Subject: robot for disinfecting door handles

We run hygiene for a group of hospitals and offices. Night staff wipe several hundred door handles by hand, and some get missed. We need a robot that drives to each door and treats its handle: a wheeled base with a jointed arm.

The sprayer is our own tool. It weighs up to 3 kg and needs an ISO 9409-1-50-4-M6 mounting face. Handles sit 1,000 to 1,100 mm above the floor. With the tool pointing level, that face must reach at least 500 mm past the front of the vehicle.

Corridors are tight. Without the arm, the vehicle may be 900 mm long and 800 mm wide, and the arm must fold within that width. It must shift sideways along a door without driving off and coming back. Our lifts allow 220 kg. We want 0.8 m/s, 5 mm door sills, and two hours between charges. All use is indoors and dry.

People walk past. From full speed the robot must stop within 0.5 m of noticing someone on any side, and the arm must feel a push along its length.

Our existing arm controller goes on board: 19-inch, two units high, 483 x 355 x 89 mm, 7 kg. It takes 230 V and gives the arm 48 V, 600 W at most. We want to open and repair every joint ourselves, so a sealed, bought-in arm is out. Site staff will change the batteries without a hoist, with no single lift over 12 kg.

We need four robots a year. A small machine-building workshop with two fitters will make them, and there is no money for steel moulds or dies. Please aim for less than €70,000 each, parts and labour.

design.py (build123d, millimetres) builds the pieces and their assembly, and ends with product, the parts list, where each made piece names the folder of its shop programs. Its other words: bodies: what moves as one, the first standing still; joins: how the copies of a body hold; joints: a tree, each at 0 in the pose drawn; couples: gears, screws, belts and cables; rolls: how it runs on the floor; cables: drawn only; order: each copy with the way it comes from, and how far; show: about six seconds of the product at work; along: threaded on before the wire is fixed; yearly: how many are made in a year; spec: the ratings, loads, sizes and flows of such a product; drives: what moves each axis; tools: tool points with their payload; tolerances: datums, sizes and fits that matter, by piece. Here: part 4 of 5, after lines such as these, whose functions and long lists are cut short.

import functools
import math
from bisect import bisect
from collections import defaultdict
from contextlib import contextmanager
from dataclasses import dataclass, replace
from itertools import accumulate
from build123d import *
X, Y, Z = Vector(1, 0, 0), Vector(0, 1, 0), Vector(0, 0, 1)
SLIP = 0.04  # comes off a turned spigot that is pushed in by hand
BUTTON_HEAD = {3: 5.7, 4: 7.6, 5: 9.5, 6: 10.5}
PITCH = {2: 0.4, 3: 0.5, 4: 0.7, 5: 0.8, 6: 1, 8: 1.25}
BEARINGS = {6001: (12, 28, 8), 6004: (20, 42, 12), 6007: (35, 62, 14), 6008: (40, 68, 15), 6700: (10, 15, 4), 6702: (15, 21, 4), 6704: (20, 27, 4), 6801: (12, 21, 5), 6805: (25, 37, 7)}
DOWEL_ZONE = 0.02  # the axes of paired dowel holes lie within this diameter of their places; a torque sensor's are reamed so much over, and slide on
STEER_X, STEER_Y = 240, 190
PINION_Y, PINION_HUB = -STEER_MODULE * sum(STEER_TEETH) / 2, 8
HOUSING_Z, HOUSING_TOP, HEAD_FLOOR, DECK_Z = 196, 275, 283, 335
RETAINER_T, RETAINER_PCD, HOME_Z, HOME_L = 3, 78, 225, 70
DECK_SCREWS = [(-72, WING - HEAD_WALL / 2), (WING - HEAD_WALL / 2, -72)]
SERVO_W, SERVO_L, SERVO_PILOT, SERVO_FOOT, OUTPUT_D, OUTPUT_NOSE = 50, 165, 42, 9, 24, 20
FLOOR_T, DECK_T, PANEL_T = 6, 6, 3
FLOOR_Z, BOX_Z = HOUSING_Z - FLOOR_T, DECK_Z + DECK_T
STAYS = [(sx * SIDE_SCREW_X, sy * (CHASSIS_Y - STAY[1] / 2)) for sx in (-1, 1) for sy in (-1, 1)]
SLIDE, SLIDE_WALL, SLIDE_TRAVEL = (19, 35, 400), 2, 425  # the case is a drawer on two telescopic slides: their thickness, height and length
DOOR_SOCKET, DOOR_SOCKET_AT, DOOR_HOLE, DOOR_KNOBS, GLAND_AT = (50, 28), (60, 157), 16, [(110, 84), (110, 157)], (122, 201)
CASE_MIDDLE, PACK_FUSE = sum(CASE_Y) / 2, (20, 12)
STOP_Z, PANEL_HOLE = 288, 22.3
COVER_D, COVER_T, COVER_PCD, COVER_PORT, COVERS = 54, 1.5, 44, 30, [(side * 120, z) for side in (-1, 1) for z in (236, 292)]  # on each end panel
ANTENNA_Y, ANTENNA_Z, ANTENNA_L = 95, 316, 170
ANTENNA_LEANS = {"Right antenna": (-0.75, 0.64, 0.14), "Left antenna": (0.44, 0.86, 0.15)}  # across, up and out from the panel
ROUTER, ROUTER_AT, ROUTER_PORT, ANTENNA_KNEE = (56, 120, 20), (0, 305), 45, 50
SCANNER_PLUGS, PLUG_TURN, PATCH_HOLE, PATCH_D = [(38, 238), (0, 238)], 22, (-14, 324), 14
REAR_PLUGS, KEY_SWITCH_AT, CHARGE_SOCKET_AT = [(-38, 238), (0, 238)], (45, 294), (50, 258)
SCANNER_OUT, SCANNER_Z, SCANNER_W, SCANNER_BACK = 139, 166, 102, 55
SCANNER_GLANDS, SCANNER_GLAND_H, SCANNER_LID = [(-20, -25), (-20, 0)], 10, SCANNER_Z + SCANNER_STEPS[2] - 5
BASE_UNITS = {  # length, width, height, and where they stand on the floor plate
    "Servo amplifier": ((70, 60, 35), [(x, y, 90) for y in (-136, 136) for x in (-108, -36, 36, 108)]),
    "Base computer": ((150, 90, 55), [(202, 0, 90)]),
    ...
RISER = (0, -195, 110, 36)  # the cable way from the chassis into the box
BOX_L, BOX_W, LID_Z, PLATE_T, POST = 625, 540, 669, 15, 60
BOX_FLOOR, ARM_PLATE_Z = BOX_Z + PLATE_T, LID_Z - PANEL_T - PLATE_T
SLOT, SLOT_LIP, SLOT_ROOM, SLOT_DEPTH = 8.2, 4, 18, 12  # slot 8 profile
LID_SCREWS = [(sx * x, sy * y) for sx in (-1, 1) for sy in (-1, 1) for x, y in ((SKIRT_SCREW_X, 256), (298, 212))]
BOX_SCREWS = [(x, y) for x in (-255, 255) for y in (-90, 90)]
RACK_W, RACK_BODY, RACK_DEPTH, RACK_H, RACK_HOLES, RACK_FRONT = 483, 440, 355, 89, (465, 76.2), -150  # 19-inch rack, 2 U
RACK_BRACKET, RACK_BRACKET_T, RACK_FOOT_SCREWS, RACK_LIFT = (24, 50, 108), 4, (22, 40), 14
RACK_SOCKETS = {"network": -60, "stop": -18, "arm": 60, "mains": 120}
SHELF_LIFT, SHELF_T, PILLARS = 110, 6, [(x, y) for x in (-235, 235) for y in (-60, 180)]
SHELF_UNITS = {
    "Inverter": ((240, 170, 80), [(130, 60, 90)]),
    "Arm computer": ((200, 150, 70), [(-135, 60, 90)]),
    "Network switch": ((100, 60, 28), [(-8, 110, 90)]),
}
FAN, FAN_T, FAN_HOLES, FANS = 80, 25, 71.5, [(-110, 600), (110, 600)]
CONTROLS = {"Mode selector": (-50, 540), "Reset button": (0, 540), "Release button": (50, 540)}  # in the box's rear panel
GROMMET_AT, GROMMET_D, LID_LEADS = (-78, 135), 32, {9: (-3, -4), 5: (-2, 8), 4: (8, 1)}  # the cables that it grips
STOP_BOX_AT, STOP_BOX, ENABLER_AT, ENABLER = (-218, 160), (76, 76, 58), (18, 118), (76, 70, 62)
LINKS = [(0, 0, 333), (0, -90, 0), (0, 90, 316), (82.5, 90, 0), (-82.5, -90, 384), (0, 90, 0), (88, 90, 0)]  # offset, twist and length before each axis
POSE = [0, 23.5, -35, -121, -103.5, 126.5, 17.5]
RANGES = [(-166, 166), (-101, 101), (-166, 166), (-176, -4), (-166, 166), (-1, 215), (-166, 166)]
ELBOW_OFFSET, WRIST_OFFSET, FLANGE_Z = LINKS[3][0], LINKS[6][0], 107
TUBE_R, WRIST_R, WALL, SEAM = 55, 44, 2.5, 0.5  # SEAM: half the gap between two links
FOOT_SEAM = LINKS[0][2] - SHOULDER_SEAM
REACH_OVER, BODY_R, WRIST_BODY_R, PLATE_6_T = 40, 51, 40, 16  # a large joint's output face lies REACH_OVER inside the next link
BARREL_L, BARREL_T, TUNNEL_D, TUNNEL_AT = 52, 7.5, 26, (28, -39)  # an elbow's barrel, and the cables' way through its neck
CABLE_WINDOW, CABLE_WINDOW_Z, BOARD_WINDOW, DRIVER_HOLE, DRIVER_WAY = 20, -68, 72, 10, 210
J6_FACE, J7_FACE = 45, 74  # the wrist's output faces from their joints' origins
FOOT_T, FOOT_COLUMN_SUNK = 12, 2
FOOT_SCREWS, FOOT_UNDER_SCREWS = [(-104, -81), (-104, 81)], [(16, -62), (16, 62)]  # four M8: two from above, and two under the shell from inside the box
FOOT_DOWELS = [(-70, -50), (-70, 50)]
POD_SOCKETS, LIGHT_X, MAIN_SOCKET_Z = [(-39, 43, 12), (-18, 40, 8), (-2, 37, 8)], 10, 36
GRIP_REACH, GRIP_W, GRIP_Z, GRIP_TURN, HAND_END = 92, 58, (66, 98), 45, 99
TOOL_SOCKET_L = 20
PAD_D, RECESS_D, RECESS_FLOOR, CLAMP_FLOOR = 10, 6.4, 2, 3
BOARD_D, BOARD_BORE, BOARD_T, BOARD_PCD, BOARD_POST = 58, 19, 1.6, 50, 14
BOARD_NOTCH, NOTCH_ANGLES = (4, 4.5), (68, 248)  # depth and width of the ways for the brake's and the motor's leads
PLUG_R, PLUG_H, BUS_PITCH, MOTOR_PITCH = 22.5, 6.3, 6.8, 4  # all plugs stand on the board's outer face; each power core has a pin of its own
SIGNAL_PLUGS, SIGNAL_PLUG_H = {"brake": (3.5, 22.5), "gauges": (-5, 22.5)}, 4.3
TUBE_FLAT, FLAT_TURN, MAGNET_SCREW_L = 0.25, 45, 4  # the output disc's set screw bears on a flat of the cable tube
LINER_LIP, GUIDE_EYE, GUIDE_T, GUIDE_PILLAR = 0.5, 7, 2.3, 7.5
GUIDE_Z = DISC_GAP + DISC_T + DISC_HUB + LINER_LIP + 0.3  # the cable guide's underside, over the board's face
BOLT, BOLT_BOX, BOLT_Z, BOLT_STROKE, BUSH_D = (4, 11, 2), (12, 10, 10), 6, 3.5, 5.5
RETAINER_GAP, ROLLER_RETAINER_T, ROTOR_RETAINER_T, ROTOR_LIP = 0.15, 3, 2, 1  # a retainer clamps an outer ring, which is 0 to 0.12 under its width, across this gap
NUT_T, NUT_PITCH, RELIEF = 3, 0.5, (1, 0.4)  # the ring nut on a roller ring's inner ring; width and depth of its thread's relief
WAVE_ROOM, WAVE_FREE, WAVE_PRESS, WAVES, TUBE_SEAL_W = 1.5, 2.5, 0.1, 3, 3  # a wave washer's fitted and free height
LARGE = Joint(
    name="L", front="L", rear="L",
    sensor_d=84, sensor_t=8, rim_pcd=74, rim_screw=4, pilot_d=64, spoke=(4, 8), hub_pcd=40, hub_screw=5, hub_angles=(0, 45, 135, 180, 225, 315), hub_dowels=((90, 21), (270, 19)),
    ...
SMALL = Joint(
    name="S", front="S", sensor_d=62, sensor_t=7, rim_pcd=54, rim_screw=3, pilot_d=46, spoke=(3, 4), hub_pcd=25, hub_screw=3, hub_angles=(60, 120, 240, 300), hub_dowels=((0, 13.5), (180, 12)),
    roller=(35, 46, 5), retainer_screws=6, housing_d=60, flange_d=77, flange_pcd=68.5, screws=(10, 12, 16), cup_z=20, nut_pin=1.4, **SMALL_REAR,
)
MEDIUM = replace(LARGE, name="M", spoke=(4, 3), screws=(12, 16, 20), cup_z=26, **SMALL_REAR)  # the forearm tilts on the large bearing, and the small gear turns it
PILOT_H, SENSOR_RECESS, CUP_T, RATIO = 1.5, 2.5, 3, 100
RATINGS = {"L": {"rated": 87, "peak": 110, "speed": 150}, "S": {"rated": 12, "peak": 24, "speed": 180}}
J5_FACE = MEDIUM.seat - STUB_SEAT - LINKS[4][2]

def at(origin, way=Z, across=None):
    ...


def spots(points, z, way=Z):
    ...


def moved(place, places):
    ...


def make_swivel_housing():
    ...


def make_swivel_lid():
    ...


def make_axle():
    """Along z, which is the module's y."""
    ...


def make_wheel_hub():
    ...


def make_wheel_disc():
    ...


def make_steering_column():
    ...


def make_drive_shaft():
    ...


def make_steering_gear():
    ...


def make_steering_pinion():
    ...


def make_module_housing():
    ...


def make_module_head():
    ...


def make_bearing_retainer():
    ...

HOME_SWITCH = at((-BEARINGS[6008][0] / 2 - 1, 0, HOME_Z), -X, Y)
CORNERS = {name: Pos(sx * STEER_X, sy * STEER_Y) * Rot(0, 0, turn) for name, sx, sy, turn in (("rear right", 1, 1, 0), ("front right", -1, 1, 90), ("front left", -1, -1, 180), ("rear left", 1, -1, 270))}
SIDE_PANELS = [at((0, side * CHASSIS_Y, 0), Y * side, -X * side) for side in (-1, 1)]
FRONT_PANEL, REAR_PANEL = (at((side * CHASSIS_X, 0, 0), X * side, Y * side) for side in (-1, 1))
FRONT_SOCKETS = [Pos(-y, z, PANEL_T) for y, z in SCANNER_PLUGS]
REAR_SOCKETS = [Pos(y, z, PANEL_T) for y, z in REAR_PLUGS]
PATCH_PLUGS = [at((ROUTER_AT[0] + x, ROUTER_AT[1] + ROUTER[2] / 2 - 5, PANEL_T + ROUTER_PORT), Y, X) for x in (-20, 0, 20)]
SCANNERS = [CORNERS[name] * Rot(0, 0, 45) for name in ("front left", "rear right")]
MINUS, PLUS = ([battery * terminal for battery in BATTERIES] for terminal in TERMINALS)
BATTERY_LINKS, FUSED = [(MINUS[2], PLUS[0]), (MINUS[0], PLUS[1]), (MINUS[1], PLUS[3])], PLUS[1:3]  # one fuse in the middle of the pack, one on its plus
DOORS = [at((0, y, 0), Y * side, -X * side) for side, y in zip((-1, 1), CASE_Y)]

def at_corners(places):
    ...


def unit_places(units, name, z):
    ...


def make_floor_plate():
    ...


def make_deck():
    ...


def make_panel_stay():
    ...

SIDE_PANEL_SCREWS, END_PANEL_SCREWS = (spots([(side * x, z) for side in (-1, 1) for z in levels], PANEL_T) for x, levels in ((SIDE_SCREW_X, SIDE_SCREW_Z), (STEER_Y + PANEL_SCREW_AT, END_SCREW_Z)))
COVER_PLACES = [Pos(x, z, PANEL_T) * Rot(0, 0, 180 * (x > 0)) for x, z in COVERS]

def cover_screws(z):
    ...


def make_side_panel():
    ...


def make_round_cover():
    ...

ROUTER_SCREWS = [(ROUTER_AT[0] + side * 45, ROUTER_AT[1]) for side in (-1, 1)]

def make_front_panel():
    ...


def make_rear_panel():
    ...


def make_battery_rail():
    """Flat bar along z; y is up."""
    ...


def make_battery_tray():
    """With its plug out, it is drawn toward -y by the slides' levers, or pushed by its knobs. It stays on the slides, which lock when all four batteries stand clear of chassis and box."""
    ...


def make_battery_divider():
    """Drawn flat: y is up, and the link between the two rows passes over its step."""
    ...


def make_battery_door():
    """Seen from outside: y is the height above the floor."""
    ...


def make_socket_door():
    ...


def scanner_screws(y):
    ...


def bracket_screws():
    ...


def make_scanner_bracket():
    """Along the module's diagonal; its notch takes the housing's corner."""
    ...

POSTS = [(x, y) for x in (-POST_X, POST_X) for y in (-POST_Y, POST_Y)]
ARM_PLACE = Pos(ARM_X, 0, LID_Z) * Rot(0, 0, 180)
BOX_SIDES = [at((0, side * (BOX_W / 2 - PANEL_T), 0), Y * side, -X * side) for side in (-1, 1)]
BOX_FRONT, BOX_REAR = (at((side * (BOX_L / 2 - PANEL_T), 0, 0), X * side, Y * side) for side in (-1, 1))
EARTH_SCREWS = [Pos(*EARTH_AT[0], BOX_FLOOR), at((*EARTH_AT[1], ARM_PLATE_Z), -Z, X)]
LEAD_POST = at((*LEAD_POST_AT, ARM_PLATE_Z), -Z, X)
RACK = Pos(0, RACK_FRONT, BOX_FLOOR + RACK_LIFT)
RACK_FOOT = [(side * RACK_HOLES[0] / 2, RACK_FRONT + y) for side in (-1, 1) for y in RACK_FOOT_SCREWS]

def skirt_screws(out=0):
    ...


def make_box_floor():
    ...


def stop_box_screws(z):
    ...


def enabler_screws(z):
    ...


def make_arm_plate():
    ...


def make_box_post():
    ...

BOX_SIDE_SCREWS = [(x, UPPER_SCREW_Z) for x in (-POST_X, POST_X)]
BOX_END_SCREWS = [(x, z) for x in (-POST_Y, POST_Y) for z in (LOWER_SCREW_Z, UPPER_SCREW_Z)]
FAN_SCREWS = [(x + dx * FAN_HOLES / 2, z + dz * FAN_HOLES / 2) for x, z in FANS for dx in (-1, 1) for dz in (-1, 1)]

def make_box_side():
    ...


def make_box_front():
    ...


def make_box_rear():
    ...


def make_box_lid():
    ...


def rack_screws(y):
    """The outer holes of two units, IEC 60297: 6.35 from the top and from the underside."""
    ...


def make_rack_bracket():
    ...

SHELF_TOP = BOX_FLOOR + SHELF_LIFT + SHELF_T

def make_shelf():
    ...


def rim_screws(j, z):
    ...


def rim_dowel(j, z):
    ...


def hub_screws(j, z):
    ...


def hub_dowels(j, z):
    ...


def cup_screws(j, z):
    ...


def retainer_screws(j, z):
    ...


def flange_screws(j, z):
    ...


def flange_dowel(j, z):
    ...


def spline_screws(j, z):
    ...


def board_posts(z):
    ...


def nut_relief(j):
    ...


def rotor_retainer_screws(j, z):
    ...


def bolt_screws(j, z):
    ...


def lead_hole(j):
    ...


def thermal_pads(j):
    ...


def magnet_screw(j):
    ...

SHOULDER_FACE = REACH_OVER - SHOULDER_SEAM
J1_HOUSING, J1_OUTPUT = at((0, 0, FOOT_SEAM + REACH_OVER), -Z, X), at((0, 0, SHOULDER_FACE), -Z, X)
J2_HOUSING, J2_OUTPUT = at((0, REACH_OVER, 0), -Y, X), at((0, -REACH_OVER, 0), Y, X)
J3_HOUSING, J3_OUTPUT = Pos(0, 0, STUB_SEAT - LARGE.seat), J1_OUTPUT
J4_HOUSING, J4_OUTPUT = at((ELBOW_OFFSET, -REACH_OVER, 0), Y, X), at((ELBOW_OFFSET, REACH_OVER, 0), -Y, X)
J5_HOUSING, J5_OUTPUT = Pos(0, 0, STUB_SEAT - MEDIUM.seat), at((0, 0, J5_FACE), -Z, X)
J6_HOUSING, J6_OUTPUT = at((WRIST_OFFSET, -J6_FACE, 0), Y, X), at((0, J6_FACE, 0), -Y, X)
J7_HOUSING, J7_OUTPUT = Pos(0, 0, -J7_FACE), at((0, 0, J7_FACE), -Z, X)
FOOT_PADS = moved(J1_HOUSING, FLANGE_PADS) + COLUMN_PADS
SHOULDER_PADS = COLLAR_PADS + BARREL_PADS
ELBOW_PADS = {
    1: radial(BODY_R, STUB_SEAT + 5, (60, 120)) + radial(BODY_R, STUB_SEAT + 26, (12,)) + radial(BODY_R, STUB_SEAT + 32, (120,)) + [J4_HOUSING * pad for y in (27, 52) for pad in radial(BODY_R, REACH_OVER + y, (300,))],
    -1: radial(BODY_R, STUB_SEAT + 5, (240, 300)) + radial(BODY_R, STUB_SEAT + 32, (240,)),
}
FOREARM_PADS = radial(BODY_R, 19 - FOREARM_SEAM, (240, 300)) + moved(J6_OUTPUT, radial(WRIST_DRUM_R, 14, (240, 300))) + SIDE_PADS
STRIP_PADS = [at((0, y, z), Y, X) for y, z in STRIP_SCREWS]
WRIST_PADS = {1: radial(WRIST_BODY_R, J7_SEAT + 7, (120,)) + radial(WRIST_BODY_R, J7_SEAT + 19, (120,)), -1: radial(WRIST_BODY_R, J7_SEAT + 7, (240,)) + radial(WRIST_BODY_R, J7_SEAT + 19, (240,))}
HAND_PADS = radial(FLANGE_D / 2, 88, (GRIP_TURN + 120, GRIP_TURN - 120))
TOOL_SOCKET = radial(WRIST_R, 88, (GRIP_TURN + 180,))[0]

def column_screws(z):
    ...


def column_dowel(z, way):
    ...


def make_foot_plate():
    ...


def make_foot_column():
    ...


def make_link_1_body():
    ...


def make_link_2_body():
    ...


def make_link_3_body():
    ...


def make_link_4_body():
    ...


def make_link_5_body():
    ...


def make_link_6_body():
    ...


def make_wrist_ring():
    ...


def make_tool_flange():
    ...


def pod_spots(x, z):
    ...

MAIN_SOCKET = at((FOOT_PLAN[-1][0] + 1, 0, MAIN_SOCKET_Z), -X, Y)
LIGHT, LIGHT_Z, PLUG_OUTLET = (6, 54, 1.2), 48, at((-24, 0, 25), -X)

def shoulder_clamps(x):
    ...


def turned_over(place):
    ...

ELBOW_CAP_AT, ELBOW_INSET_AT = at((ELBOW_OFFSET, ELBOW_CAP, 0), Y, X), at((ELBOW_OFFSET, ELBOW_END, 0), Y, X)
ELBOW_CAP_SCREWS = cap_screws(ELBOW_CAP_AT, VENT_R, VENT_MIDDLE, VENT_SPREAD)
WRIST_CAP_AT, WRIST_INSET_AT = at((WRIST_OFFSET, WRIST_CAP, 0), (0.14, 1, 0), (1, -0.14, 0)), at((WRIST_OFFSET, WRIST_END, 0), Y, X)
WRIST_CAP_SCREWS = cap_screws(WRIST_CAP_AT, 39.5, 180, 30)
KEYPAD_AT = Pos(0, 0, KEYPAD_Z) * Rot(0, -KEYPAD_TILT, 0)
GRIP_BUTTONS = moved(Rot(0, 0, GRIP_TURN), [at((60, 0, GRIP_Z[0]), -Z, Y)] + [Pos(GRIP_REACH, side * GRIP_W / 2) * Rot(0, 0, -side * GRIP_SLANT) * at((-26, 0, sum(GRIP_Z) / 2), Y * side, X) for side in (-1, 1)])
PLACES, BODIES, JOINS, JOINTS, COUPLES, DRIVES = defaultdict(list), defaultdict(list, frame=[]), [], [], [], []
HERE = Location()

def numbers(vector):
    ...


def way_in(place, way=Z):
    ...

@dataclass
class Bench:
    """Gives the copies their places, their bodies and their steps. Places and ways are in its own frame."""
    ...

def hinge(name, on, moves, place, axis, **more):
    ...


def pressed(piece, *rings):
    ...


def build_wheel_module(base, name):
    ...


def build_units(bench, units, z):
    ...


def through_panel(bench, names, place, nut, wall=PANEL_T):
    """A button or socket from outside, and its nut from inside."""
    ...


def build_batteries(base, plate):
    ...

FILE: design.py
def build_panels(base):
    for side, place in zip(("left", "right"), SIDE_PANELS):
        with base.on(place).aside(f"{side} panel") as bench:
            bench.put("Side panel")
            through_panel(bench, ["Stop collar", "Stop mushroom"], Pos(0, STOP_Z, PANEL_T), 22)
        base.on(place).fit("Sunk screw M4x12", SIDE_PANEL_SCREWS)
    with base.on(FRONT_PANEL).aside("front panel") as bench:
        panel = bench.put("Front panel")
        bench.put("Patch grommet", Pos(*PATCH_HOLE, PANEL_T), press=panel)  # it snaps in behind a lip
        router = bench.put("Router", Pos(*ROUTER_AT, PANEL_T))
        bench.fit("Screw M4x8", spots(ROUTER_SCREWS, 0, -Z))
        bench.fit("Patch plug", PATCH_PLUGS, 20, press=router)  # they latch
        for name, x in zip(ANTENNA_LEANS, (-ANTENNA_Y, ANTENNA_Y)):
            through_panel(bench, [name], Pos(x, ANTENNA_Z, PANEL_T), 8)
        for place in FRONT_SOCKETS:
            through_panel(bench, ["Socket M12"], place, 12)
            bench.put("Scanner plug", place * Rot(0, 0, PLUG_TURN))
    with base.on(REAR_PANEL).aside("rear panel") as bench:
        bench.put("Rear panel")
        through_panel(bench, ["Key switch"], Pos(*KEY_SWITCH_AT, PANEL_T), 22)
        through_panel(bench, ["Charge socket"], Pos(*CHARGE_SOCKET_AT, PANEL_T), 22)
        for place in REAR_SOCKETS:
            through_panel(bench, ["Socket M12"], place, 12)
            bench.put("Scanner plug", place * Rot(0, 0, PLUG_TURN))
    for place in (FRONT_PANEL, REAR_PANEL):
        base.on(place).fit("Button screw M5x10", END_PANEL_SCREWS)
        base.on(place).fit("Round cover", COVER_PLACES)
        base.on(place).fit("Button screw M3x4", [cover * screw for cover in COVER_PLACES for screw in cover_screws(COVER_T)])
    for place in SCANNERS:
        bench = base.on(place)
        bench.put("Scanner bracket", way=X)
        bench.fit("Screw M6x25", [screw * Pos(0, 0, -15) for screw in bracket_screws()])
        scanner = bench.on(Pos(SCANNER_OUT, 0))
        scanner.step([*map(scanner.copy, ("Scanner", "Scanner display", "Scanner hood", "Scanner top")), *(scanner.copy("Scanner gland", spot) for spot in spots(SCANNER_GLANDS, SCANNER_LID))], X, 120)
        bench.fit("Screw M5x16", moved(Pos(SCANNER_OUT, 0), scanner_screws(SCANNER_W / 2 + 9)))


def build_box(base):
    with base.aside("box frame") as bench:
        bench.put("Box floor")
        bench.fit("Box post", spots(POSTS, BOX_FLOOR))
        bench.fit("Sunk screw M8x30", spots(POSTS, BOX_Z, -Z))
    base.fit("Screw M6x12", spots(BOX_SCREWS, BOX_FLOOR - 9))
    base.fit("Screw M5x12", EARTH_SCREWS[:1])
    for side, name in ((-1, "front"), (1, "rear")):
        with base.on(RACK * Pos(side * RACK_HOLES[0] / 2, 0, -RACK_LIFT)).aside(f"{name} rack bracket", travel=320) as bench:
            bench.fit("Clinch nut", [Pos(RACK_HOLES[0] / 2, 0, RACK_LIFT) * turned_over(p) for p in rack_screws(RACK_BRACKET_T)[:2]], press=bench.put("Rack bracket"))
    base.fit("Screw M6x16", spots(RACK_FOOT, BOX_FLOOR + RACK_BRACKET_T))
    base.put("Arm controller", RACK, -Y, 500)
    base.on(RACK).fit("Screw M6x12", rack_screws(-3))
    base.fit("Pillar", spots(PILLARS, BOX_FLOOR))
    with base.aside("shelf") as bench:
        bench.put("Shelf")
        build_units(bench, SHELF_UNITS, SHELF_TOP)
    base.fit("Screw M6x12", spots(PILLARS, SHELF_TOP))
    for place, screws in ((BOX_SIDES[0], BOX_SIDE_SCREWS), (BOX_SIDES[1], BOX_SIDE_SCREWS), (BOX_FRONT, BOX_END_SCREWS), (BOX_REAR, BOX_END_SCREWS)):
        for nut in spots(screws, -SLOT_LIP):
            base.on(place).put("Slot nut", nut, Y, 240)
    base.dowels(6, moved(ARM_PLACE, spots(FOOT_DOWELS, -PANEL_T)), base.put("Arm plate"))
    base.fit("Sunk screw M8x30", spots(POSTS, ARM_PLATE_Z + PLATE_T))
    base.fit("Screw M5x12", EARTH_SCREWS[1:])
    base.fit("Lead post", [LEAD_POST])
    with base.on(BOX_REAR).aside("fan panel") as bench:
        bench.put("Box rear")
        for x, z in FANS:
            bench.put("Fan", Pos(x, z), -Z)
        bench.fit("Button screw M4x12", spots(FAN_SCREWS, PANEL_T))
        for name, spot in CONTROLS.items():
            through_panel(bench, [name], Pos(*spot, PANEL_T), 22)
    base.on(BOX_FRONT).put("Box front", way=Y, travel=340)
    for place in (BOX_FRONT, BOX_REAR):
        base.on(place).fit("Button screw M5x12", spots(BOX_END_SCREWS, PANEL_T))
    with base.aside("lid") as bench:
        lid = bench.put("Box lid")
        bench.put("Grommet", Pos(*GROMMET_AT, LID_Z), press=lid)  # it is slit, and snaps in behind a lip
        for names, spot, high in ((["Stop box base", "Stop box cover", "Stop box button"], STOP_BOX_AT, STOP_BOX[2]), (["Enabler", "Enabler button"], ENABLER_AT, ENABLER[2])):
            bench.step([*(bench.copy(name, Pos(*spot, LID_Z)) for name in names[:-1]), bench.copy(names[-1], Pos(*spot, LID_Z + high))], Z, 120)
        bench.fit("Screw M4x8", [turned_over(p) for p in stop_box_screws(LID_Z - PANEL_T) + enabler_screws(LID_Z - PANEL_T)])
    base.fit("Button screw M4x12", spots(LID_SCREWS, LID_Z))


def close_box(base):
    for place in BOX_SIDES:
        base.on(place).put("Box side")
        base.on(place).fit("Button screw M5x12", spots(BOX_SIDE_SCREWS, PANEL_T))
    base.fit("Button screw M5x12", skirt_screws(PANEL_T))


FRAMES = list(accumulate(zip(LINKS, POSE), lambda frame, link: frame * Rot(link[0][1], 0, 0) * Pos(link[0][0], 0, link[0][2]) * Rot(0, 0, link[1]), initial=ARM_PLACE))
LINK_FRAMES = [frame * own for frame, own in zip(FRAMES, (HERE, HERE, at((0, 0, 0), Y, X), HERE, at((-ELBOW_OFFSET, 0, 0), -Y, X), HERE, at((WRIST_OFFSET, 0, 0), Y, -X), HERE))]
LINK_NAMES = ["frame", *(f"link {n}" for n in range(1, 8))]
LINK_PIECES = ["Foot column-1", *(f"Link {n} body-1" for n in range(1, 7)), "Tool flange-1"]
MODULES = {  # size, the link that holds its housing, and the link that its sensor is screwed to
    1: (LARGE, 0, J1_HOUSING, 1, J1_OUTPUT),
    2: (LARGE, 1, J2_HOUSING, 2, J2_OUTPUT),
    3: (LARGE, 3, J3_HOUSING, 2, J3_OUTPUT),
    4: (LARGE, 4, J4_HOUSING, 3, J4_OUTPUT),
    5: (MEDIUM, 4, J5_HOUSING, 5, J5_OUTPUT),
    6: (SMALL, 6, J6_HOUSING, 5, J6_OUTPUT),
    7: (SMALL, 6, J7_HOUSING, 7, J7_OUTPUT),
}


def link(bench, n, place=HERE):
    return Bench(LINK_FRAMES[n] * place, LINK_NAMES[n], bench.steps)


def housing_of(bench, n):
    return link(bench, *MODULES[n][1:3])


def output_of(bench, n):
    return link(bench, *MODULES[n][3:])


def rear_of(j):
    """The joint whose gear and motor pieces this one takes, and how much further back they lie."""
    twin = LARGE if j.rear == "L" else SMALL
    return twin, Pos(0, 0, j.cup_z - twin.cup_z)


def build_motor(motor, j, rotor_body, output_body):
    """Both rings of the front bearing are held both ways, and it locates the rotor; the rear one slides in the end shield, under a wave washer."""
    size, bearing, rotor = j.rear, f"Bearing {j.bearing}", motor.on(body=rotor_body)
    housing = motor.put(f"Motor housing {size}")
    front = motor.bearing(bearing, Pos(0, 0, j.seat), -Z, housing, rotor_body)
    motor.put(f"Rotor retainer {size}", way=-Z)
    motor.fit("Sunk screw M2x6", rotor_retainer_screws(j, j.gear_end))
    stator = motor.put(f"Stator {size}", glue=housing)
    with rotor.aside(rotor_body) as bench:
        shaft = bench.put(f"Rotor shaft {size}")
        magnets = bench.put(f"Rotor {size}", glue=shaft)
        bench.put(f"Tube seal {size}", way=-Z, press=shaft)
        guide = bench.bearing(f"Bearing {j.tube_bearing}", Pos(0, 0, j.shaft_end - BEARINGS[j.tube_bearing][2]), Z, shaft, output_body)
    rear, _ = motor.rings(bearing, Pos(0, 0, j.rear_z), Z, rotor_body)
    motor.put(f"Wave washer {size}")
    with motor.aside(f"{rotor_body} shield") as bench:
        shield = bench.put(f"End shield {size}")
        bench.fit("Lead bush", [lead_hole(j)], press=shield)
    pressed(shaft, front, rear)
    return shaft, guide, shield, [stator, magnets], rotor.put(f"Wave generator {size}", way=-Z, glue=shaft)


def build_output(module, output, j):
    """Hub, cable tube and roller bearing go into the gear housing together."""
    with output.aside(f"{output.body} hub on {module.body}", -Z) as bench:
        hub = bench.put(f"Output hub {j.name}")
        tube = bench.put(f"Cable tube {j.name}", Rot(0, 0, FLAT_TURN), travel=140, glue=hub)
        inner, outer = bench.on(body=module.body).rings(f"Roller ring {j.front}", HERE, -Z, output.body)
        bench.put(f"Bearing nut {j.front}", way=-Z)
        bench.dowels(j.rim_screw, hub_dowels(j, j.hub_z + 0.5), hub)
    pressed(hub, inner)
    module.put(f"Roller retainer {j.front}", way=-Z)
    module.fit("Sunk screw M3x10", retainer_screws(j, j.roller_z - ROLLER_RETAINER_T))
    return outer, tube


def build_joint(bench, n):
    """A joint module is built aside, pushed into its link motor first, clocked by a dowel and held by its flange."""
    j, name, seat = MODULES[n][0], f"J{n}", housing_of(bench, n)
    r, shift = rear_of(j)
    seat.dowels(j.rim_screw, flange_dowel(j, j.seat), LINK_PIECES[MODULES[n][1]])
    with seat.aside(name, -Z) as module:
        housing = module.put(f"Gear housing {j.name}")
        roller, tube = build_output(module, output_of(module, n), j)
        rear, output, rotor = module.on(shift), output_of(module, n).on(shift), module.on(shift, f"{name} rotor")
        cup = output.put(f"Flexspline {j.rear}")
        output.fit("Screw M{}x{}".format(*j.cup_screws[1:]), cup_screws(r, r.cup_z + CUP_T))
        rear.put(f"Circular spline {j.rear}")
        with rear.aside(f"{name} motor") as motor:
            shaft, guide, shield, motor_parts, generator = build_motor(motor, r, rotor.body, output.body)
        rear.fit(f"Screw M3x{j.motor_screw}", spline_screws(r, r.back), 70)
        rotor.put(f"Brake star {j.rear}", press=rotor.put(f"Tolerance ring {j.rear}", press=shaft))
        brake = module.on(Pos(0, j.star_r + 1.5, j.back))
        solenoid = brake.step([brake.copy("Brake solenoid"), brake.on(body=f"{name} bolt").copy("Brake bolt")], Z, 120)
        module.fit("Screw M2x5", bolt_screws(j, j.back + 1.5))
        rotor.put(f"Motor magnet {j.rear}", glue=shaft)
        module.fit("Board post", board_posts(j.back))
        module.fit("Thermal pad", thermal_pads(j), glue=shield)
        module.put("Joint board", Pos(0, 0, j.board_z))
        module.fit("Button screw M3x6", board_posts(j.board_z + BOARD_T)[::2])
        with output.on(Rot(0, 0, FLAT_TURN)).aside(f"J{n} output disc", travel=120) as disc:
            disc.put(f"Link magnet {j.rear}")
            disc.fit("Magnet screw", [magnet_screw(r)])
        output_of(module, n).put(f"Tube liner {j.name}", travel=140)
        module.put("Cable guide", Pos(0, 0, j.board_z + BOARD_T))
        module.fit("Button screw M3x16", board_posts(j.board_z + BOARD_T + GUIDE_Z + GUIDE_T)[1::2])
    pressed(housing, roller)
    pressed(tube, guide)
    seat.fit(f"Screw M{j.rim_screw}x{j.screws[2]}", flange_screws(j, j.flange_z))
    axis = FRAMES[n].z_axis.direction
    hinge(name, LINK_NAMES[n - 1], LINK_NAMES[n], module.frame * Pos(0, 0, j.roller_z), axis, range=[end - POSE[n - 1] for end in RANGES[n - 1]])
    hinge(rotor.body, module.body, rotor.body, module.frame * Pos(0, 0, j.stack_z), axis if MODULES[n][3] == n else -axis)
    JOINTS.append({"name": f"{name} brake", "type": "slide", "on": module.body, "moves": f"{name} bolt", "at": numbers((brake.frame * Pos(0, 0, BOLT_Z)).position), "axis": way_in(brake.frame, -Y), "range": [0, BOLT_STROKE], "holds_by": solenoid})
    COUPLES.append({"follows": rotor.body, "drive": name, "ratio": -RATIO, "between": [generator, cup], "unit": True})
    DRIVES.append({"joint": name, "by": motor_parts, "brake": True, **RATINGS[j.rear]})
    return housing


def build_sensor(bench, n):
    j, output = MODULES[n][0], output_of(bench, n)
    output.dowels(j.rim_screw, rim_dowel(j, 0), LINK_PIECES[MODULES[n][3]])
    with output.aside(f"J{n} sensor") as sensor:
        sensor.put(f"Gauge ring {j.front}", way=-Z, glue=sensor.put(f"Torque sensor {j.name}"))
    output.fit(f"Screw M{j.rim_screw}x{j.screws[0]}", rim_screws(j, j.sensor_t - j.rim_screw))


@contextmanager
def joined_at(bench, n):
    """What is built aside comes onto joint n along its axis, onto two dowels; screws then draw the sensor onto the hub's face."""
    j = MODULES[n][0]
    with output_of(bench, n).aside(f"beyond J{n}", -Z if MODULES[n][3] == n else Z) as beyond:
        yield beyond
    output_of(bench, n).fit(f"Screw M{j.hub_screw}x{j.screws[1]}", hub_screws(j, SENSOR_RECESS), 96)


def shell_screws(bench, pads):
    bench.fit("Button screw M3x8", [pad * Pos(0, 0, RECESS_FLOOR) for pad in pads])


def clamp_screws(bench, places):
    bench.fit("Shell screw", [place * Pos(0, 0, CLAMP_FLOOR) for place in places], 60)


def close_shoulder(bench):
    bench.put("Shoulder shell A", way=X)
    bench.put("Shoulder shell B", way=-X)
    shell_screws(bench, SHOULDER_PADS)
    clamp_screws(bench, shoulder_clamps(0))


def close_elbow(bench):
    bench.put("Elbow shell", way=Y)
    bench.put("Elbow back shell", way=-Y)
    shell_screws(bench, ELBOW_PADS[1] + ELBOW_PADS[-1])


def cap(bench, name, screws, inset):
    cover = bench.put(f"{name} cap", way=Y)
    clamp_screws(bench, screws)
    bench.fit(f"{name} inset", [inset], glue=cover)


def build_foot(base):
    foot = link(base, 0)
    with foot.aside("foot") as bench:
        bench.dowels(4, column_dowel(FOOT_T - FOOT_COLUMN_SUNK, Z), bench.put("Foot plate"))
        bench.put("Foot column")
        bench.fit("Sunk screw M4x16", column_screws(0))
    foot.fit("Sunk screw M8x30", spots(FOOT_SCREWS, FOOT_T) + spots(FOOT_UNDER_SCREWS, -PANEL_T - PLATE_T, -Z))
    build_joint(foot, 1)
    with foot.aside("foot shell") as bench:
        shell = bench.put("Foot shell")
        through_panel(bench, ["Arm socket"], MAIN_SOCKET, 22)
        for x, z, d in POD_SOCKETS:
            for place in pod_spots(x, z):
                through_panel(bench, [f"Foot socket M{d}"], place, d, WALL)
        bench.fit("Status light", pod_spots(LIGHT_X, LIGHT_Z), glue=shell)
    shell_screws(foot, FOOT_PADS)
    foot.fit("Arm plug", [MAIN_SOCKET])  # only its coupling ring turns

def build_arm(base):
    build_foot(base)
    with joined_at(base, 1) as bench:
        link(bench, 1).put("Link 1 body")
        build_sensor(bench, 1)
    build_joint(base, 2)
    close_shoulder(link(base, 1))
    with joined_at(base, 2) as upper_arm:
        link(upper_arm, 2).put("Link 2 body")
        build_sensor(upper_arm, 3)
        with joined_at(upper_arm, 3) as bench:
            link(bench, 3).put("Link 3 body")
            build_joint(bench, 3)
            build_sensor(bench, 4)
        build_sensor(upper_arm, 2)
    close_shoulder(link(base, 2))
    close_elbow(link(base, 3))
    with joined_at(base, 4) as bench:
        link(bench, 4).put("Link 4 body")
        build_joint(bench, 4)
        build_joint(bench, 5)
        close_elbow(link(bench, 4))
    for n in (3, 4):
        cap(link(base, n), "Elbow", ELBOW_CAP_SCREWS, ELBOW_INSET_AT)
    with joined_at(base, 5) as bench:
        link(bench, 5).put("Link 5 body")
        build_sensor(bench, 5)
        build_sensor(bench, 6)
    forearm, hand = link(base, 5), link(base, 7)
    forearm.put("Forearm shell A", way=X)
    forearm.put("Forearm shell B", way=-X)
    shell_screws(forearm, FOREARM_PADS)
    with joined_at(base, 6) as bench:
        wrist = link(bench, 6)
        wrist.put("Link 6 body")
        gear_housing = build_joint(bench, 6)
        build_joint(bench, 7)
        shell = wrist.put("Wrist shell", way=Y)
        wrist.put("Wrist back shell", way=-Y)
        shell_screws(wrist, WRIST_PADS[1] + WRIST_PADS[-1])
        housing_of(bench, 6).put("Wrist ring", way=-Z, glue=gear_housing)
        cap(wrist, "Wrist", WRIST_CAP_SCREWS, WRIST_INSET_AT)
        wrist.fit("Keypad", [KEYPAD_AT], glue=shell)
    forearm.put("Forearm cover", way=Y)
    shell_screws(forearm, STRIP_PADS)
    with joined_at(base, 7) as bench:
        link(bench, 7).put("Tool flange")
        build_sensor(bench, 7)
    with hand.aside("hand shell") as bench:
        bench.fit("Grip button", GRIP_BUTTONS, glue=bench.put("Hand shell"))
    shell_screws(hand, HAND_PADS)
    hand.fit("Tool socket", [TOOL_SOCKET])


BENCH = Bench(HERE, "frame", [])
FLOOR_PLATE = BENCH.put("Floor plate")
BENCH.fit("Panel stay", spots(STAYS, HOUSING_Z))
BENCH.fit("Button screw M4x12", spots(STAYS, FLOOR_Z, -Z))
build_batteries(BENCH, FLOOR_PLATE)
build_units(BENCH, BASE_UNITS, HOUSING_Z)
WHEELS = [build_wheel_module(BENCH, name) for name in CORNERS]
BENCH.put("Deck")
BENCH.fit("Sunk screw M4x16", at_corners(spots(DECK_SCREWS, BOX_Z)) + spots(STAYS, BOX_Z))
build_panels(BENCH)
build_box(BENCH)
build_arm(BENCH)
close_box(BENCH)


# Cables

BEND = 3.2  # a cable's bend radius, in diameters
BUS = {"red": 1, "green": 0, "black": -1}  # the arm's plus, data cable and minus, and their sides
CORE_D, WRIST_CORE_D, DATA_D = 2.3, 1.7, 2.2
LOOP, DATA_LOOP = 10.5, 9  # they loop so high over a board's plugs
LOOM_Z, BOX_LOOM_Z = 274, 600  # where the harness crosses the chassis and the box


def via(bench, *points):
    return [(bench.body, (bench.frame * Pos(p)).position) for p in points]


def lead(d, colour, *corners):
    """A cable through the corners, each of them rounded. A corner is a point of the frame, or a body and a point."""
    corners = [corner if isinstance(corner[0], str) else ("frame", Vector(corner)) for corner in map(tuple, corners)]
    ways = [(b - a).normalized() for (_, a), (_, b) in zip(corners, corners[1:])]
    through = []
    for (body, p), coming, going in zip(corners, ways[:1] + ways, ways + ways[-1:]):
        turn = coming.get_angle(going)
        reach = BEND * d * math.tan(math.radians(turn / 2))
        through += [(body, p - coming * reach, coming), (body, p + going * reach, going)] if turn > 5 else [(body, p, (coming + going).normalized())]
    return {"d": d, "finish": f"{colour} rubber", "through": [[body, numbers(p), numbers(way)] for body, p, way in through]}


def over(a, b, z, *between):
    return [a, (a.X, a.Y, z), *((x, y, z) for x, y in between), (b.X, b.Y, z), b]


def port(name, along=0, k=0):
    units, z = (BASE_UNITS, HOUSING_Z) if name in BASE_UNITS else (SHELF_UNITS, SHELF_TOP)
    return (unit_places(units, name, z)[k] * Pos(along, 0, units[name][0][2])).position


def inward(place, depth, run, goal, z, *between):
    """From the back of something in a panel to a unit's plug."""
    start, turn = ((place * Pos(0, 0, -distance)).position for distance in (depth, depth + run))
    return [start, turn, *([(turn.X, turn.Y, z)] if z != turn.Z else []), *((x, y, z) for x, y in between), (goal.X, goal.Y, z), goal]


def up_riser(start, x, z):
    return [start, (start.X, start.Y, LOOM_Z), (x, RISER[1] + 40, LOOM_Z), (x, RISER[1], LOOM_Z + 12), (x, RISER[1], z)]


def battery_leads():
    lug = lambda terminal, way, reach=BUTTON_HEAD[5] / 2, high=2.6: terminal.position + way * reach + Z * high
    for a, b in BATTERY_LINKS:
        way = (b.position - a.position).normalized()
        yield lead(5, "red", lug(a, way), lug(b, -way, (PACK_FUSE[0] if b in FUSED else BUTTON_HEAD[5]) / 2))
    socket = DOORS[1] * Pos(*DOOR_SOCKET_AT)
    for colour, start, z in (("red", lug(PLUS[2], Y, PACK_FUSE[0] / 2, 9), 3.5), ("black", lug(MINUS[3], Y), -3.5)):
        turn, end = ((socket * Pos(0, z, -depth)).position for depth in (20, 0))
        yield lead(5, colour, start, (start.X, turn.Y, start.Z), turn, end)
    plug, goal, sag = (socket * Pos(-DOOR_SOCKET[0] / 2 - 59, 0, DOOR_SOCKET[1] / 2)).position, port("Fuse block", 40), 108
    yield lead(9, "light grey", plug, plug + X * 26, (GLAND_AT[0] - 50, GLAND_AT[1], sag), *over(Vector(*GLAND_AT, sag), goal, LOOM_Z))


def power_leads():
    rows = lambda along: [[port("Servo amplifier", along, k) for k in ks] for ks in (range(4), range(4, 8))]
    yield lead(5, "red", *over(port("Fuse block", 28), port("Contactor", -12), LOOM_Z))
    yield lead(5, "red", *over(port("Contactor", 15), port("Contactor", -15, 1), LOOM_Z))
    for start, end in ((port("Contactor", -6, 1), port("Precharge", 25)), (port("Precharge", 10), port("Contactor", 0, 1))):
        yield lead(2.5, "red", *over(start, end, 266))
    yield lead(3, "yellow", *over(port("Safety relay", 2), port("Precharge", -15), 270))
    yield lead(3.5, "red", *over(port("Contactor", 17, 1), port("Brake chopper", 25), LOOM_Z))
    yield lead(3.5, "black", *over(port("Fuse block", 7), port("Brake chopper", -25), LOOM_Z))
    for plus, minus, bus, logic, along in zip(rows(-27), rows(-20), rows(24), rows(17), (-14, -26)):
        yield lead(3.5, "yellow", *over(port("Safety relay", logic[0].Y / 16), logic[0], LOOM_Z, (-130, logic[0].Y / 3)))
        yield lead(5, "red", *over(port("Contactor", 12, 1), plus[-1], LOOM_Z))
        yield lead(5, "black", *over(port("Fuse block", along), minus[-1], 262))
        yield lead(3, "violet", *over(port("Base computer", bus[-1].Y / 4), bus[-1], 266, (130, bus[-1].Y / 3)))
        for d, colour, row, z in ((5, "red", plus, 254), (5, "black", minus, 254), (3, "violet", bus, 246), (3.5, "yellow", logic, 250)):
            yield from (lead(d, colour, *over(a, b, z)) for a, b in zip(row, row[1:]))
    yield lead(5, "brown", *over(port("Fuse block"), port("Converter", 45), LOOM_Z))
    yield lead(5, "brown", *inward(REAR_PANEL * Pos(*CHARGE_SOCKET_AT, PANEL_T), 24, 100, port("Fuse block", 14), CHARGE_SOCKET_AT[1]))
    yield lead(3, "grey", *inward(REAR_PANEL * Pos(*KEY_SWITCH_AT, PANEL_T), 36, 120, port("Converter", -10), LOOM_Z))
    yield lead(3, "grey", *over(port("Converter", 25), port("Safety relay", 25), 270))
    yield lead(3, "grey", *over(port("Converter", 5), port("Base computer", 5), 270))
    yield from (lead(3, "yellow", *over(port("Safety relay", 40 - 6 * k), port("Contactor", 6, k), 270)) for k in range(2))


def module_leads():
    for corner, amplifiers, lane in zip(CORNERS.values(), ((7, 6), (4, 5), (0, 1), (3, 2)), ([], [(-130, 50)], [], [(130, -50)])):
        for y, k in zip((0, PINION_Y), amplifiers):
            for d, colour, side in ((6, "orange", -1), (3, "green", 1)):
                end = corner * at((25 - SERVO_L, y + 8 * side, HEAD_FLOOR + SERVO_W / 2), X)
                run = inward(end, 25, 20, port("Servo amplifier", 10 * side, k), LOOM_Z - 6, *lane)
                yield lead(d, colour, *(run if math.dist(run[2], run[3]) > 2 * BEND * d else [*run[:2], *run[3:]]))
        end = corner * HOME_SWITCH * Pos(0, 0, HOME_L) * Rot(180, 0, 0)
        yield lead(2, "black", *inward(end, 0, 7, port("Servo amplifier", 0, amplifiers[1]), 260, *lane))


def safety_leads():
    for place, side in zip(SIDE_PANELS, (-1, 1)):
        yield lead(3, "yellow", *inward(place * Pos(0, STOP_Z, PANEL_T), 36, 30, port("Safety relay", 15 * side), STOP_Z, (-120, 20 * side)))
    for k, (x, y, _) in enumerate(BASE_UNITS["Servo amplifier"][1]):
        yield lead(3, "green", *over(port("Servo amplifier", 5, k), port("Speed monitor", x / 4 + y / 40), LOOM_Z - 4))
    yield lead(4, "yellow", *over(port("Speed monitor", -42), port("Safety relay", 13), LOOM_Z + 4))
    yield lead(3, "violet", *over(port("Base computer", -12), port("Safety relay", -12), LOOM_Z + 4))
    yield lead(2.5, "yellow", *inward(REAR_PANEL * Pos(*CHARGE_SOCKET_AT, PANEL_T) * Pos(0, 6), 24, 100, port("Safety relay", 44), LOOM_Z + 8))
    for scanner, panel, sockets, run in ((SCANNERS[0], FRONT_PANEL, FRONT_SOCKETS, 100), (SCANNERS[1], REAR_PANEL, REAR_SOCKETS, 50)):
        for socket, (along, y), goal in zip(sockets, SCANNER_GLANDS, (port("Safety relay", -30), port("Base computer", -20))):
            place, gland = panel * socket, (scanner * Pos(SCANNER_OUT + along, y, SCANNER_LID + SCANNER_GLAND_H)).position
            corners = [(place * Rot(0, 0, PLUG_TURN) * Pos(x, 0, 27)).position for x in (18, 42)] + [(place * Pos(run - 1.5 * y, 26, 40 - y / 4)).position]
            crest = (panel * Pos(STEER_Y + 15, gland.Z + 16, 50 - y / 2)).position
            yield lead(4.5, "black", *corners, crest, gland + Z * 16, gland)
            yield lead(3, "grey", *inward(place, 12, 10 if socket.position.Y < 250 else 25, goal, LOOM_Z - 6 if socket.position.Y < 250 else socket.position.Y))


def network_leads():
    hole = [FRONT_PANEL * Pos(PATCH_HOLE[0] + x, PATCH_HOLE[1] + z) for x, z in ((-3.5, -2), (0, 3.5), (3.5, -2))]
    goals = [port("Base computer", along) for along in (20, 30, 55)]
    for plug, way, goal, high, aside in zip(PATCH_PLUGS, hole, goals, (50, 22, 22), (-32, -40, 36)):
        top = FRONT_PANEL * plug * Pos(0, 0, 16)
        outside = [(top * Pos(x, y, z)).position for x, y, z in ((0, 0, 0), (0, 0, high), (aside, 0, high), (aside, 12, 0))]
        yield lead(4, "orange", *outside, *((way * Pos(0, 0, out)).position for out in (20, -120)), (goal.X - 80, goal.Y, LOOM_Z), (goal.X, goal.Y, LOOM_Z), goal)
    yield lead(3, "grey", *inward(FRONT_PANEL * Pos(*ROUTER_AT, PANEL_T), 0, 25, port("Converter", -35), LOOM_Z))
    for side in (-1, 1):
        corners = ((side * (ANTENNA_Y - 4), ANTENNA_Z, -5.5), (side * 45, ANTENNA_Z, -5.5), (side * 4, ROUTER_AT[1], -5.5), (side * 4, ROUTER_AT[1], PANEL_T))
        yield lead(1.2, "black", *((FRONT_PANEL * Pos(p)).position for p in corners))


def box_leads():
    sockets = {name: (RACK * Pos(x, -13, RACK_H / 2)).position for name, x in RACK_SOCKETS.items()}
    down_to = lambda socket, z: [(socket.X, socket.Y - 40, z), socket - Y * 40, socket]
    for d, colour, start, x, goal in ((5, "red", port("Fuse block", 21), 38, port("Inverter", -100)), (5, "black", port("Fuse block", -38), 46, port("Inverter", -90)), (3, "grey", port("Converter", -20), -40, port("Arm computer", -80)),
                                      (3, "grey", port("Converter", -28), -46, port("Inverter", -75)), (4, "orange", port("Base computer", -55), 25, port("Network switch", -35))):
        yield lead(d, colour, *up_riser(start, x, BOX_LOOM_Z), (goal.X, goal.Y, BOX_LOOM_Z), goal)
    yield lead(4, "yellow", *up_riser(port("Safety relay", -8), sockets["stop"].X, sockets["stop"].Z), sockets["stop"])
    for k, spot in enumerate(CONTROLS.values()):
        back, turn = ((BOX_REAR * Pos(*spot, PANEL_T - depth)).position for depth in (36, 50))
        yield lead(3, "yellow", back, turn, (turn.X, turn.Y, BOX_LOOM_Z - 20), *up_riser(port("Safety relay", 18 + 4 * k), 14 + 3.5 * k, BOX_LOOM_Z - 20)[::-1])
    yield lead(7, "black", port("Inverter", -60), port("Inverter", -60) + Z * 30, *down_to(sockets["mains"], port("Inverter").Z + 30))
    yield lead(4, "orange", port("Arm computer", -50), port("Arm computer", -50) + Z * 30, *down_to(sockets["network"], port("Arm computer").Z + 30))
    yield lead(4, "orange", *over(port("Arm computer", 50), port("Network switch"), 565))
    yield lead(3, "grey", *over(port("Arm computer", 80), port("Network switch", 30), 555))
    for x, z in FANS:
        yield lead(2, "grey", *inward(BOX_REAR * Pos(x, z), FAN_T, 30, port("Arm computer", x / 8), z))
    floor, plate = ((screw * Pos(0, 0, 5)).position for screw in EARTH_SCREWS)
    yield from (lead(3, "#9ac02c", *over(floor + X * x, goal, 585)) for x, goal in ((3, port("Inverter", -20)), (-3, plate)))
    into_box = lambda d, above, z: [Vector(*GROMMET_AT) + Vector(*LID_LEADS[d], level) for level in (LID_Z + above, z)]
    outlet, under = ARM_PLACE * MAIN_SOCKET * PLUG_OUTLET, BOX_LOOM_Z + 20
    yield lead(9, "black", outlet.position, (outlet * Pos(0, 0, 22)).position, *into_box(9, MAIN_SOCKET_Z, under), *down_to(sockets["arm"], under))
    gland, lying, under = Vector(*STOP_BOX_AT, LID_Z) + Vector(-STOP_BOX[0] / 2 - 32, 0, 20), LID_Z + 3, BOX_LOOM_Z + 10
    yield lead(5, "black", gland, gland - X * 18, (gland.X - 18, 240, lying), (GROMMET_AT[0], 240, lying), *into_box(5, 26, under), *up_riser(port("Safety relay", -40), -25, under)[::-1])
    switch = Vector(*ENABLER_AT, LID_Z) + Vector(0.8 - ENABLER[0] / 2, 0, 16)
    yield lead(4, "black", switch, switch - X * 14, *into_box(4, 16, under), *up_riser(port("Safety relay", -22), -32, under)[::-1])


def plug_top(n):
    return MODULES[n][0].board_z + BOARD_T + PLUG_H


def off_board(n, side, k, rise):
    return via(housing_of(BENCH, n), *((side * PLUG_R, k * BUS_PITCH, plug_top(n) + z) for z in (0, rise)))


def down_tube(n, k, d, rise):
    """The three lie in a triangle about the axis."""
    x, y = -0.8 if k else 1.2, k * (d / 2 + 0.1)
    return via(housing_of(BENCH, n), (x, y, plug_top(n) + rise), (x, y, MODULES[n][0].back))


def through_joint(n, k, d):
    """From a board's plug, over and through the guide's eye into the cable tube."""
    rise = LOOP if k else DATA_LOOP
    return off_board(n, 1, k, rise) + down_tube(n, k, d, rise)


def under_keypad(x, y):
    return via(link(BENCH, 6, KEYPAD_AT), (x, y, -12), (x, y, -WALL))


def bus_runs(k):
    """From the foot's socket, from board to board; the data cable and the minus go on through the keypad to the tool's socket. Each run, with its diameter."""
    along = lambda n, *points: via(link(BENCH, n), *points)
    elbow = lambda n, *end: along(n, (TUNNEL_AT[0] - 4, 24, TUNNEL_AT[1] + s), (TUNNEL_AT[0] + 1, 72, TUNNEL_AT[1] + 2 + s), *end)
    d, s = CORE_D if k else DATA_D, k * (CORE_D + DATA_D + 0.2) / 2
    yield d, along(0, (MAIN_SOCKET.position.X + 24, -s, MAIN_SOCKET_Z)) + off_board(1, -1, k, FOOT_SEAM + REACH_OVER - plug_top(1) - MAIN_SOCKET_Z)[::-1]
    yield d, through_joint(1, k, d) + along(1, (s, 0, SHOULDER_FACE), (s, 0, -126), (s, -36, CABLE_WINDOW_Z), (s, -72, CABLE_WINDOW_Z), (s - 14, -96, -30)) + off_board(2, -1, k, 13)[::-1]
    yield d, through_joint(2, k, d) + along(2, (s, -REACH_OVER, 0), (s, -69, 0), (s, -69, CABLE_WINDOW_Z), (s, -36, CABLE_WINDOW_Z), (s, 0, -126), (s, 0, SHOULDER_FACE)) + through_joint(3, k, d)[::-1]
    yield d, off_board(3, -1, k, 12) + elbow(3, (52, 90, -24 + s), (ELBOW_OFFSET, 90, s), (ELBOW_OFFSET, REACH_OVER, s)) + through_joint(4, k, d)[::-1]
    yield d, off_board(5, -1, k, 16) + elbow(4, (50, 94, -24 + s)) + off_board(4, -1, k, 12)[::-1]
    d, s = WRIST_CORE_D if k else DATA_D, k * (WRIST_CORE_D + DATA_D + 0.2) / 2
    yield d, through_joint(5, k, d) + along(5, (s, 0, J5_FACE), (s, 0, -216), (s, 42, -188), (s, 72, -150), (s, 84, -110), (s, 86, -60), (s, 76, 0), (s, J6_FACE, 0)) + through_joint(6, k, d)[::-1]
    yield d, off_board(6, -1, k, 10) + along(6, (39, 44.5, 2 - s), (-PLUG_R, 14 + s, 28)) + off_board(7, -1, k, 8)[::-1][1:]
    if k < 1:
        yield d, off_board(7, 1, k, 12) + under_keypad(14, 2 * s)
        yield d, under_keypad(-1, 2 * s)[::-1] + down_tube(7, k, d, 16) + via(link(BENCH, 7, TOOL_SOCKET), *((s, y, z) for y, z in ((-20, -WRIST_R), (0, -WRIST_R), (0, -TOOL_SOCKET_L))))


def joint_leads(n):
    """The motor's and the brake's leads come up through the board's notches, the gauges' through the cable tube."""
    j, module, output = MODULES[n][0], housing_of(BENCH, n), output_of(BENCH, n)
    face, notch, motor = j.board_z + BOARD_T, BOARD_D / 2 - BOARD_NOTCH[0] + 2, module.on(Rot(0, 0, NOTCH_ANGLES[1]))
    for k, (x, y) in enumerate(((0.5, 0.8), (-1, 0), (0.5, -0.8))):
        rise = ((j.lead_r, j.stack_z + j.stator[2] + 2.5), (j.lead_r, j.back + 3), (notch + 0.5, j.board_z - 3), (notch + 0.5, face + 1))
        yield lead(1.5, "blue", *via(motor, *((r + x, y, z) for r, z in rise), (notch + x, y - 2.5 * k, plug_top(n) + 6)), *via(module, *((MOTOR_PITCH * (1 - k), -PLUG_R, plug_top(n) + z) for z in (6, 0))))
    way = (Rot(0, 0, NOTCH_ANGLES[0]) * Pos(notch, 0)).position
    yield lead(1, "red", *via(module, (BOLT_BOX[1] / 2, way.Y, j.back + 5), (way.X, way.Y, j.back + 5), (way.X, way.Y, face + 9), (*SIGNAL_PLUGS["brake"], face + 9), (*SIGNAL_PLUGS["brake"], face + SIGNAL_PLUG_H)))
    yield lead(1, "white", *via(output.on(Rot(0, 0, 90)), (j.opening / 2, 0, 1.8), (2.4, 0, 1.8), (2.4, 0, j.roller_end)),
               *via(module, (0.5, 2.4, j.back), (0.5, 2.4, j.tube_end + 6), (*SIGNAL_PLUGS["gauges"], j.tube_end + 6), (*SIGNAL_PLUGS["gauges"], face + SIGNAL_PLUG_H)))


def fitting_leads():
    """From the foot's lights and sockets to its main socket; from the grip's buttons to the keypad."""
    foot, socket = link(BENCH, 0), MAIN_SOCKET.position.X + 24
    for k, (x, z, depth) in enumerate([(LIGHT_X, LIGHT_Z, LIGHT[2]), *((x, z, 8) for x, z, _ in POD_SOCKETS)]):
        for side, place in zip((-1, 1), pod_spots(x, z)):
            back, high = (place * Pos(0, 0, -14)).position, MAIN_SOCKET_Z + 4 * (1 - k)
            yield lead(1.4, "white", *via(foot, (place * Pos(0, 0, -depth)).position, back, (-52, 42 * side, high), (-90, 6 * side, high), (socket, 6 * side, high)))
    grip, middle = link(BENCH, 7, Rot(0, 0, GRIP_TURN)), sum(GRIP_Z) / 2
    for place, s in zip(GRIP_BUTTONS, (0, -1, 1)):
        yield lead(0.9, "white", *via(link(BENCH, 7, place), (0, 0, -1), (0, 0, -12)), *via(grip, (44, s, middle), (2, s, middle), (2, s, J7_FACE - SMALL.roller_end)),
                   *via(housing_of(BENCH, 7), *((0.6 * s - 1.5, 0.75 * s + 1.2, z) for z in (SMALL.back, SMALL.tube_end + 12))), *under_keypad(-10, 3 * s + 4))


CABLES = [*battery_leads(), *power_leads(), *module_leads(), *safety_leads(), *network_leads(), *box_leads(), *fitting_leads(), *(cable for n in MODULES for cable in joint_leads(n)),
          *(lead(d, colour, *run) for colour, k in BUS.items() for d, run in bus_runs(k))]


# What each piece is

ALU, SHEET_ALU, CAST_ALU, STEEL, SHEET_STEEL, PRINTED = "aluminium 6061-T6", "aluminium 5052-H32", "aluminium A356", "steel C45", "steel DC01", "PA12"
WHITE, PALE, GREY, SLATE, BLACK, YELLOW, RED = "#f2f2f5 paint", "#d9d8d6 paint", "#5d5f68 paint", "#50535c paint", "#1e1e20 paint", "#f0cc10 plastic", "#d3202a plastic"
GEAR_SETS = {"L": "strain wave gear set, long cup, high torque, size 25, 100 : 1, rated 87 N m, repeated peak 204 N m", "S": "strain wave gear set, short cup, size 17, 100 : 1, rated 16 N m, repeated peak 37 N m"}
SOLENOID = "brake solenoid with hardened bolt on a 1 N spring, 48 V, 8 W to pull with 2 N and 1 W to hold"
MOTORS = {"L": "frameless brushless motor 69 x 18, 48 V 330 W, 1.25 N m", "S": "frameless brushless motor 46 x 11, 48 V 80 W, 0.25 N m"}
STEERING_SERVO = "right-angle servo gearmotor 48 V 100 W, 50 : 1, with safety-rated sine encoder"
DRIVE_SERVO = "right-angle servo gearmotor 48 V 200 W, 15 : 1, with safety-rated sine encoder and brake"
DRAWER_SLIDE = f"telescopic ball slide {SLIDE[1]} x {SLIDE[0]} x {SLIDE[2]}, travel {SLIDE_TRAVEL}, 70 kg a pair, with end stop, locks shut and drawn out"
FAN_THREADS = [Pos(x * FAN_HOLES / 2, y * FAN_HOLES / 2) for x in (-1, 1) for y in (-1, 1)]
ROUTER_THREADS = spots([(x - ROUTER_AT[0], 0) for x, _ in ROUTER_SCREWS], 0, -Z)
CASE_THREADS = [spots([(x, slope * x) for x in (-24, 24)], 0, -Z) for slope in (-1, 0)]


def made(name, material, finish, threads=None):
    return {"folder": name.lower().replace(" ", "_"), "material": material, "finish": finish, **({"threads": threads} if threads else {})}


def bought(what, finish, material, grams, *threads):
    return {"bought": what, "finish": finish, "material": material, "grams": grams, **({"threads": sum(threads, [])} if threads else {})}


def stud(d, start, end, pitch=None):
    return [{"male": True, "d": d, "pitch": pitch or PITCH[d], "from": [0, 0, start], "to": [0, 0, end]}]


def tapped(d, places, depth, pitch=None):
    return [{"male": False, "d": d, "pitch": pitch or PITCH[d], "from": numbers(p.position), "to": numbers((p * Pos(0, 0, -depth)).position)} for p in places]


def hub_thread(j):
    return stud(j.roller[0], j.hub_z, nut_relief(j)[0], NUT_PITCH)


def nut_thread(j):
    return tapped(j.roller[0], [Pos(0, 0, j.roller_z)], NUT_T, NUT_PITCH)


def wave_washer(j, newtons):
    return {**bought(f"wave washer for a bearing of {BEARINGS[j.bearing][1]}, {WAVES} waves, {j.wave_t} thick, {WAVE_FREE} high when free, {newtons} N at {WAVE_ROOM}", "blackened steel", "spring steel", 1.5 * j.wave_t), "flexible": True}


def tube_liner(j, grams):
    return bought("PTFE sleeve {} x {}, {:.0f} long, one end flanged".format(*j.liner, j.tube_end + LINER_LIP + 1 - j.tube_z), "white plastic", "PTFE", grams)


def dowelled(d, places, *datums):
    """The drawing's words for a pair of reamed dowel holes. The datums: the face that seats, and what centres the piece."""
    return {"general": "ISO 2768-mK", "datums": [list(p) for p in datums], "features": [{"at": numbers(p.position), "d": d, "size": "H7", "position": DOWEL_ZONE} for p in places]}


def sensor_tolerances(j):
    seat, spigot_z = (j.spigot_d / 2 + 1.5, 0, j.hub_z), j.hub_z - PILOT_H / 2
    return {f"Torque sensor {j.name}": dowelled(j.rim_screw + DOWEL_ZONE, hub_dowels(j, j.hub_z - 2), seat, (j.spigot_d / 2, 0, spigot_z)),
            f"Output hub {j.name}": dowelled(j.rim_screw, hub_dowels(j, j.hub_z + 2), seat, ((j.spigot_d - SLIP) / 2, 0, spigot_z))}


def copies(name, piece):
    return [place * piece for place in PLACES[name]]


def steered(angle):
    return {f"{name} steering": angle for name in CORNERS}


if __name__ == "__main__":
    assembly = Compound(children=[
        *copies("Floor plate", make_floor_plate()),  # Floor plate
        *copies("Deck", make_deck()),  # Deck
        *copies("Module housing", make_module_housing()),  # Module housing
        *copies("Module head", make_module_head()),  # Module head
        *copies("Bearing retainer", make_bearing_retainer()),  # Bearing retainer
        *copies("Swivel housing", make_swivel_housing()),  # Swivel housing
        *copies("Swivel lid", make_swivel_lid()),  # Swivel lid
        *copies("Axle", make_axle()),  # Axle
        *copies("Steering column", make_steering_column()),  # Steering column
        *copies("Drive shaft", make_drive_shaft()),  # Drive shaft
        *copies("Wheel hub", make_wheel_hub()),  # Wheel hub
        *copies("Wheel disc", make_wheel_disc()),  # Wheel disc
        *copies("Steering gear", make_steering_gear()),  # Steering gear
        *copies("Steering pinion", make_steering_pinion()),  # Steering pinion
        *copies("Battery tray", make_battery_tray()),  # Battery tray
        *copies("Battery rail", make_battery_rail()),  # Battery rail
        *copies("Battery divider", make_battery_divider()),  # Battery divider
        *copies("Battery door", make_battery_door()),  # Battery door
        *copies("Socket door", make_socket_door()),  # Socket door
        *copies("Panel stay", make_panel_stay()),  # Panel stay
        *copies("Side panel", make_side_panel()),  # Side panel
        *copies("Front panel", make_front_panel()),  # Front panel
        *copies("Rear panel", make_rear_panel()),  # Rear panel
        *copies("Round cover", make_round_cover()),  # Round cover
        *copies("Scanner bracket", make_scanner_bracket()),  # Scanner bracket
        *copies("Box floor", make_box_floor()),  # Box floor
        *copies("Box post", make_box_post()),  # Box post
        *copies("Rack bracket", make_rack_bracket()),  # Rack bracket
        *copies("Shelf", make_shelf()),  # Shelf
        *copies("Arm plate", make_arm_plate()),  # Arm plate
        *copies("Box side", make_box_side()),  # Box side
        *copies("Box front", make_box_front()),  # Box front
        *copies("Box rear", make_box_rear()),  # Box rear
        *copies("Box lid", make_box_lid()),  # Box lid
        *copies("Foot plate", make_foot_plate()),  # Foot plate
        *copies("Foot column", make_foot_column()),  # Foot column
        *copies("Link 1 body", make_link_1_body()),  # Link 1 body
        *copies("Link 2 body", make_link_2_body()),  # Link 2 body
        *copies("Link 3 body", make_link_3_body()),  # Link 3 body
        *copies("Link 4 body", make_link_4_body()),  # Link 4 body
        *copies("Link 5 body", make_link_5_body()),  # Link 5 body
        *copies("Link 6 body", make_link_6_body()),  # Link 6 body
        *copies("Wrist ring", make_wrist_ring()),  # Wrist ring
        *copies("Tool flange", make_tool_flange()),  # Tool flange
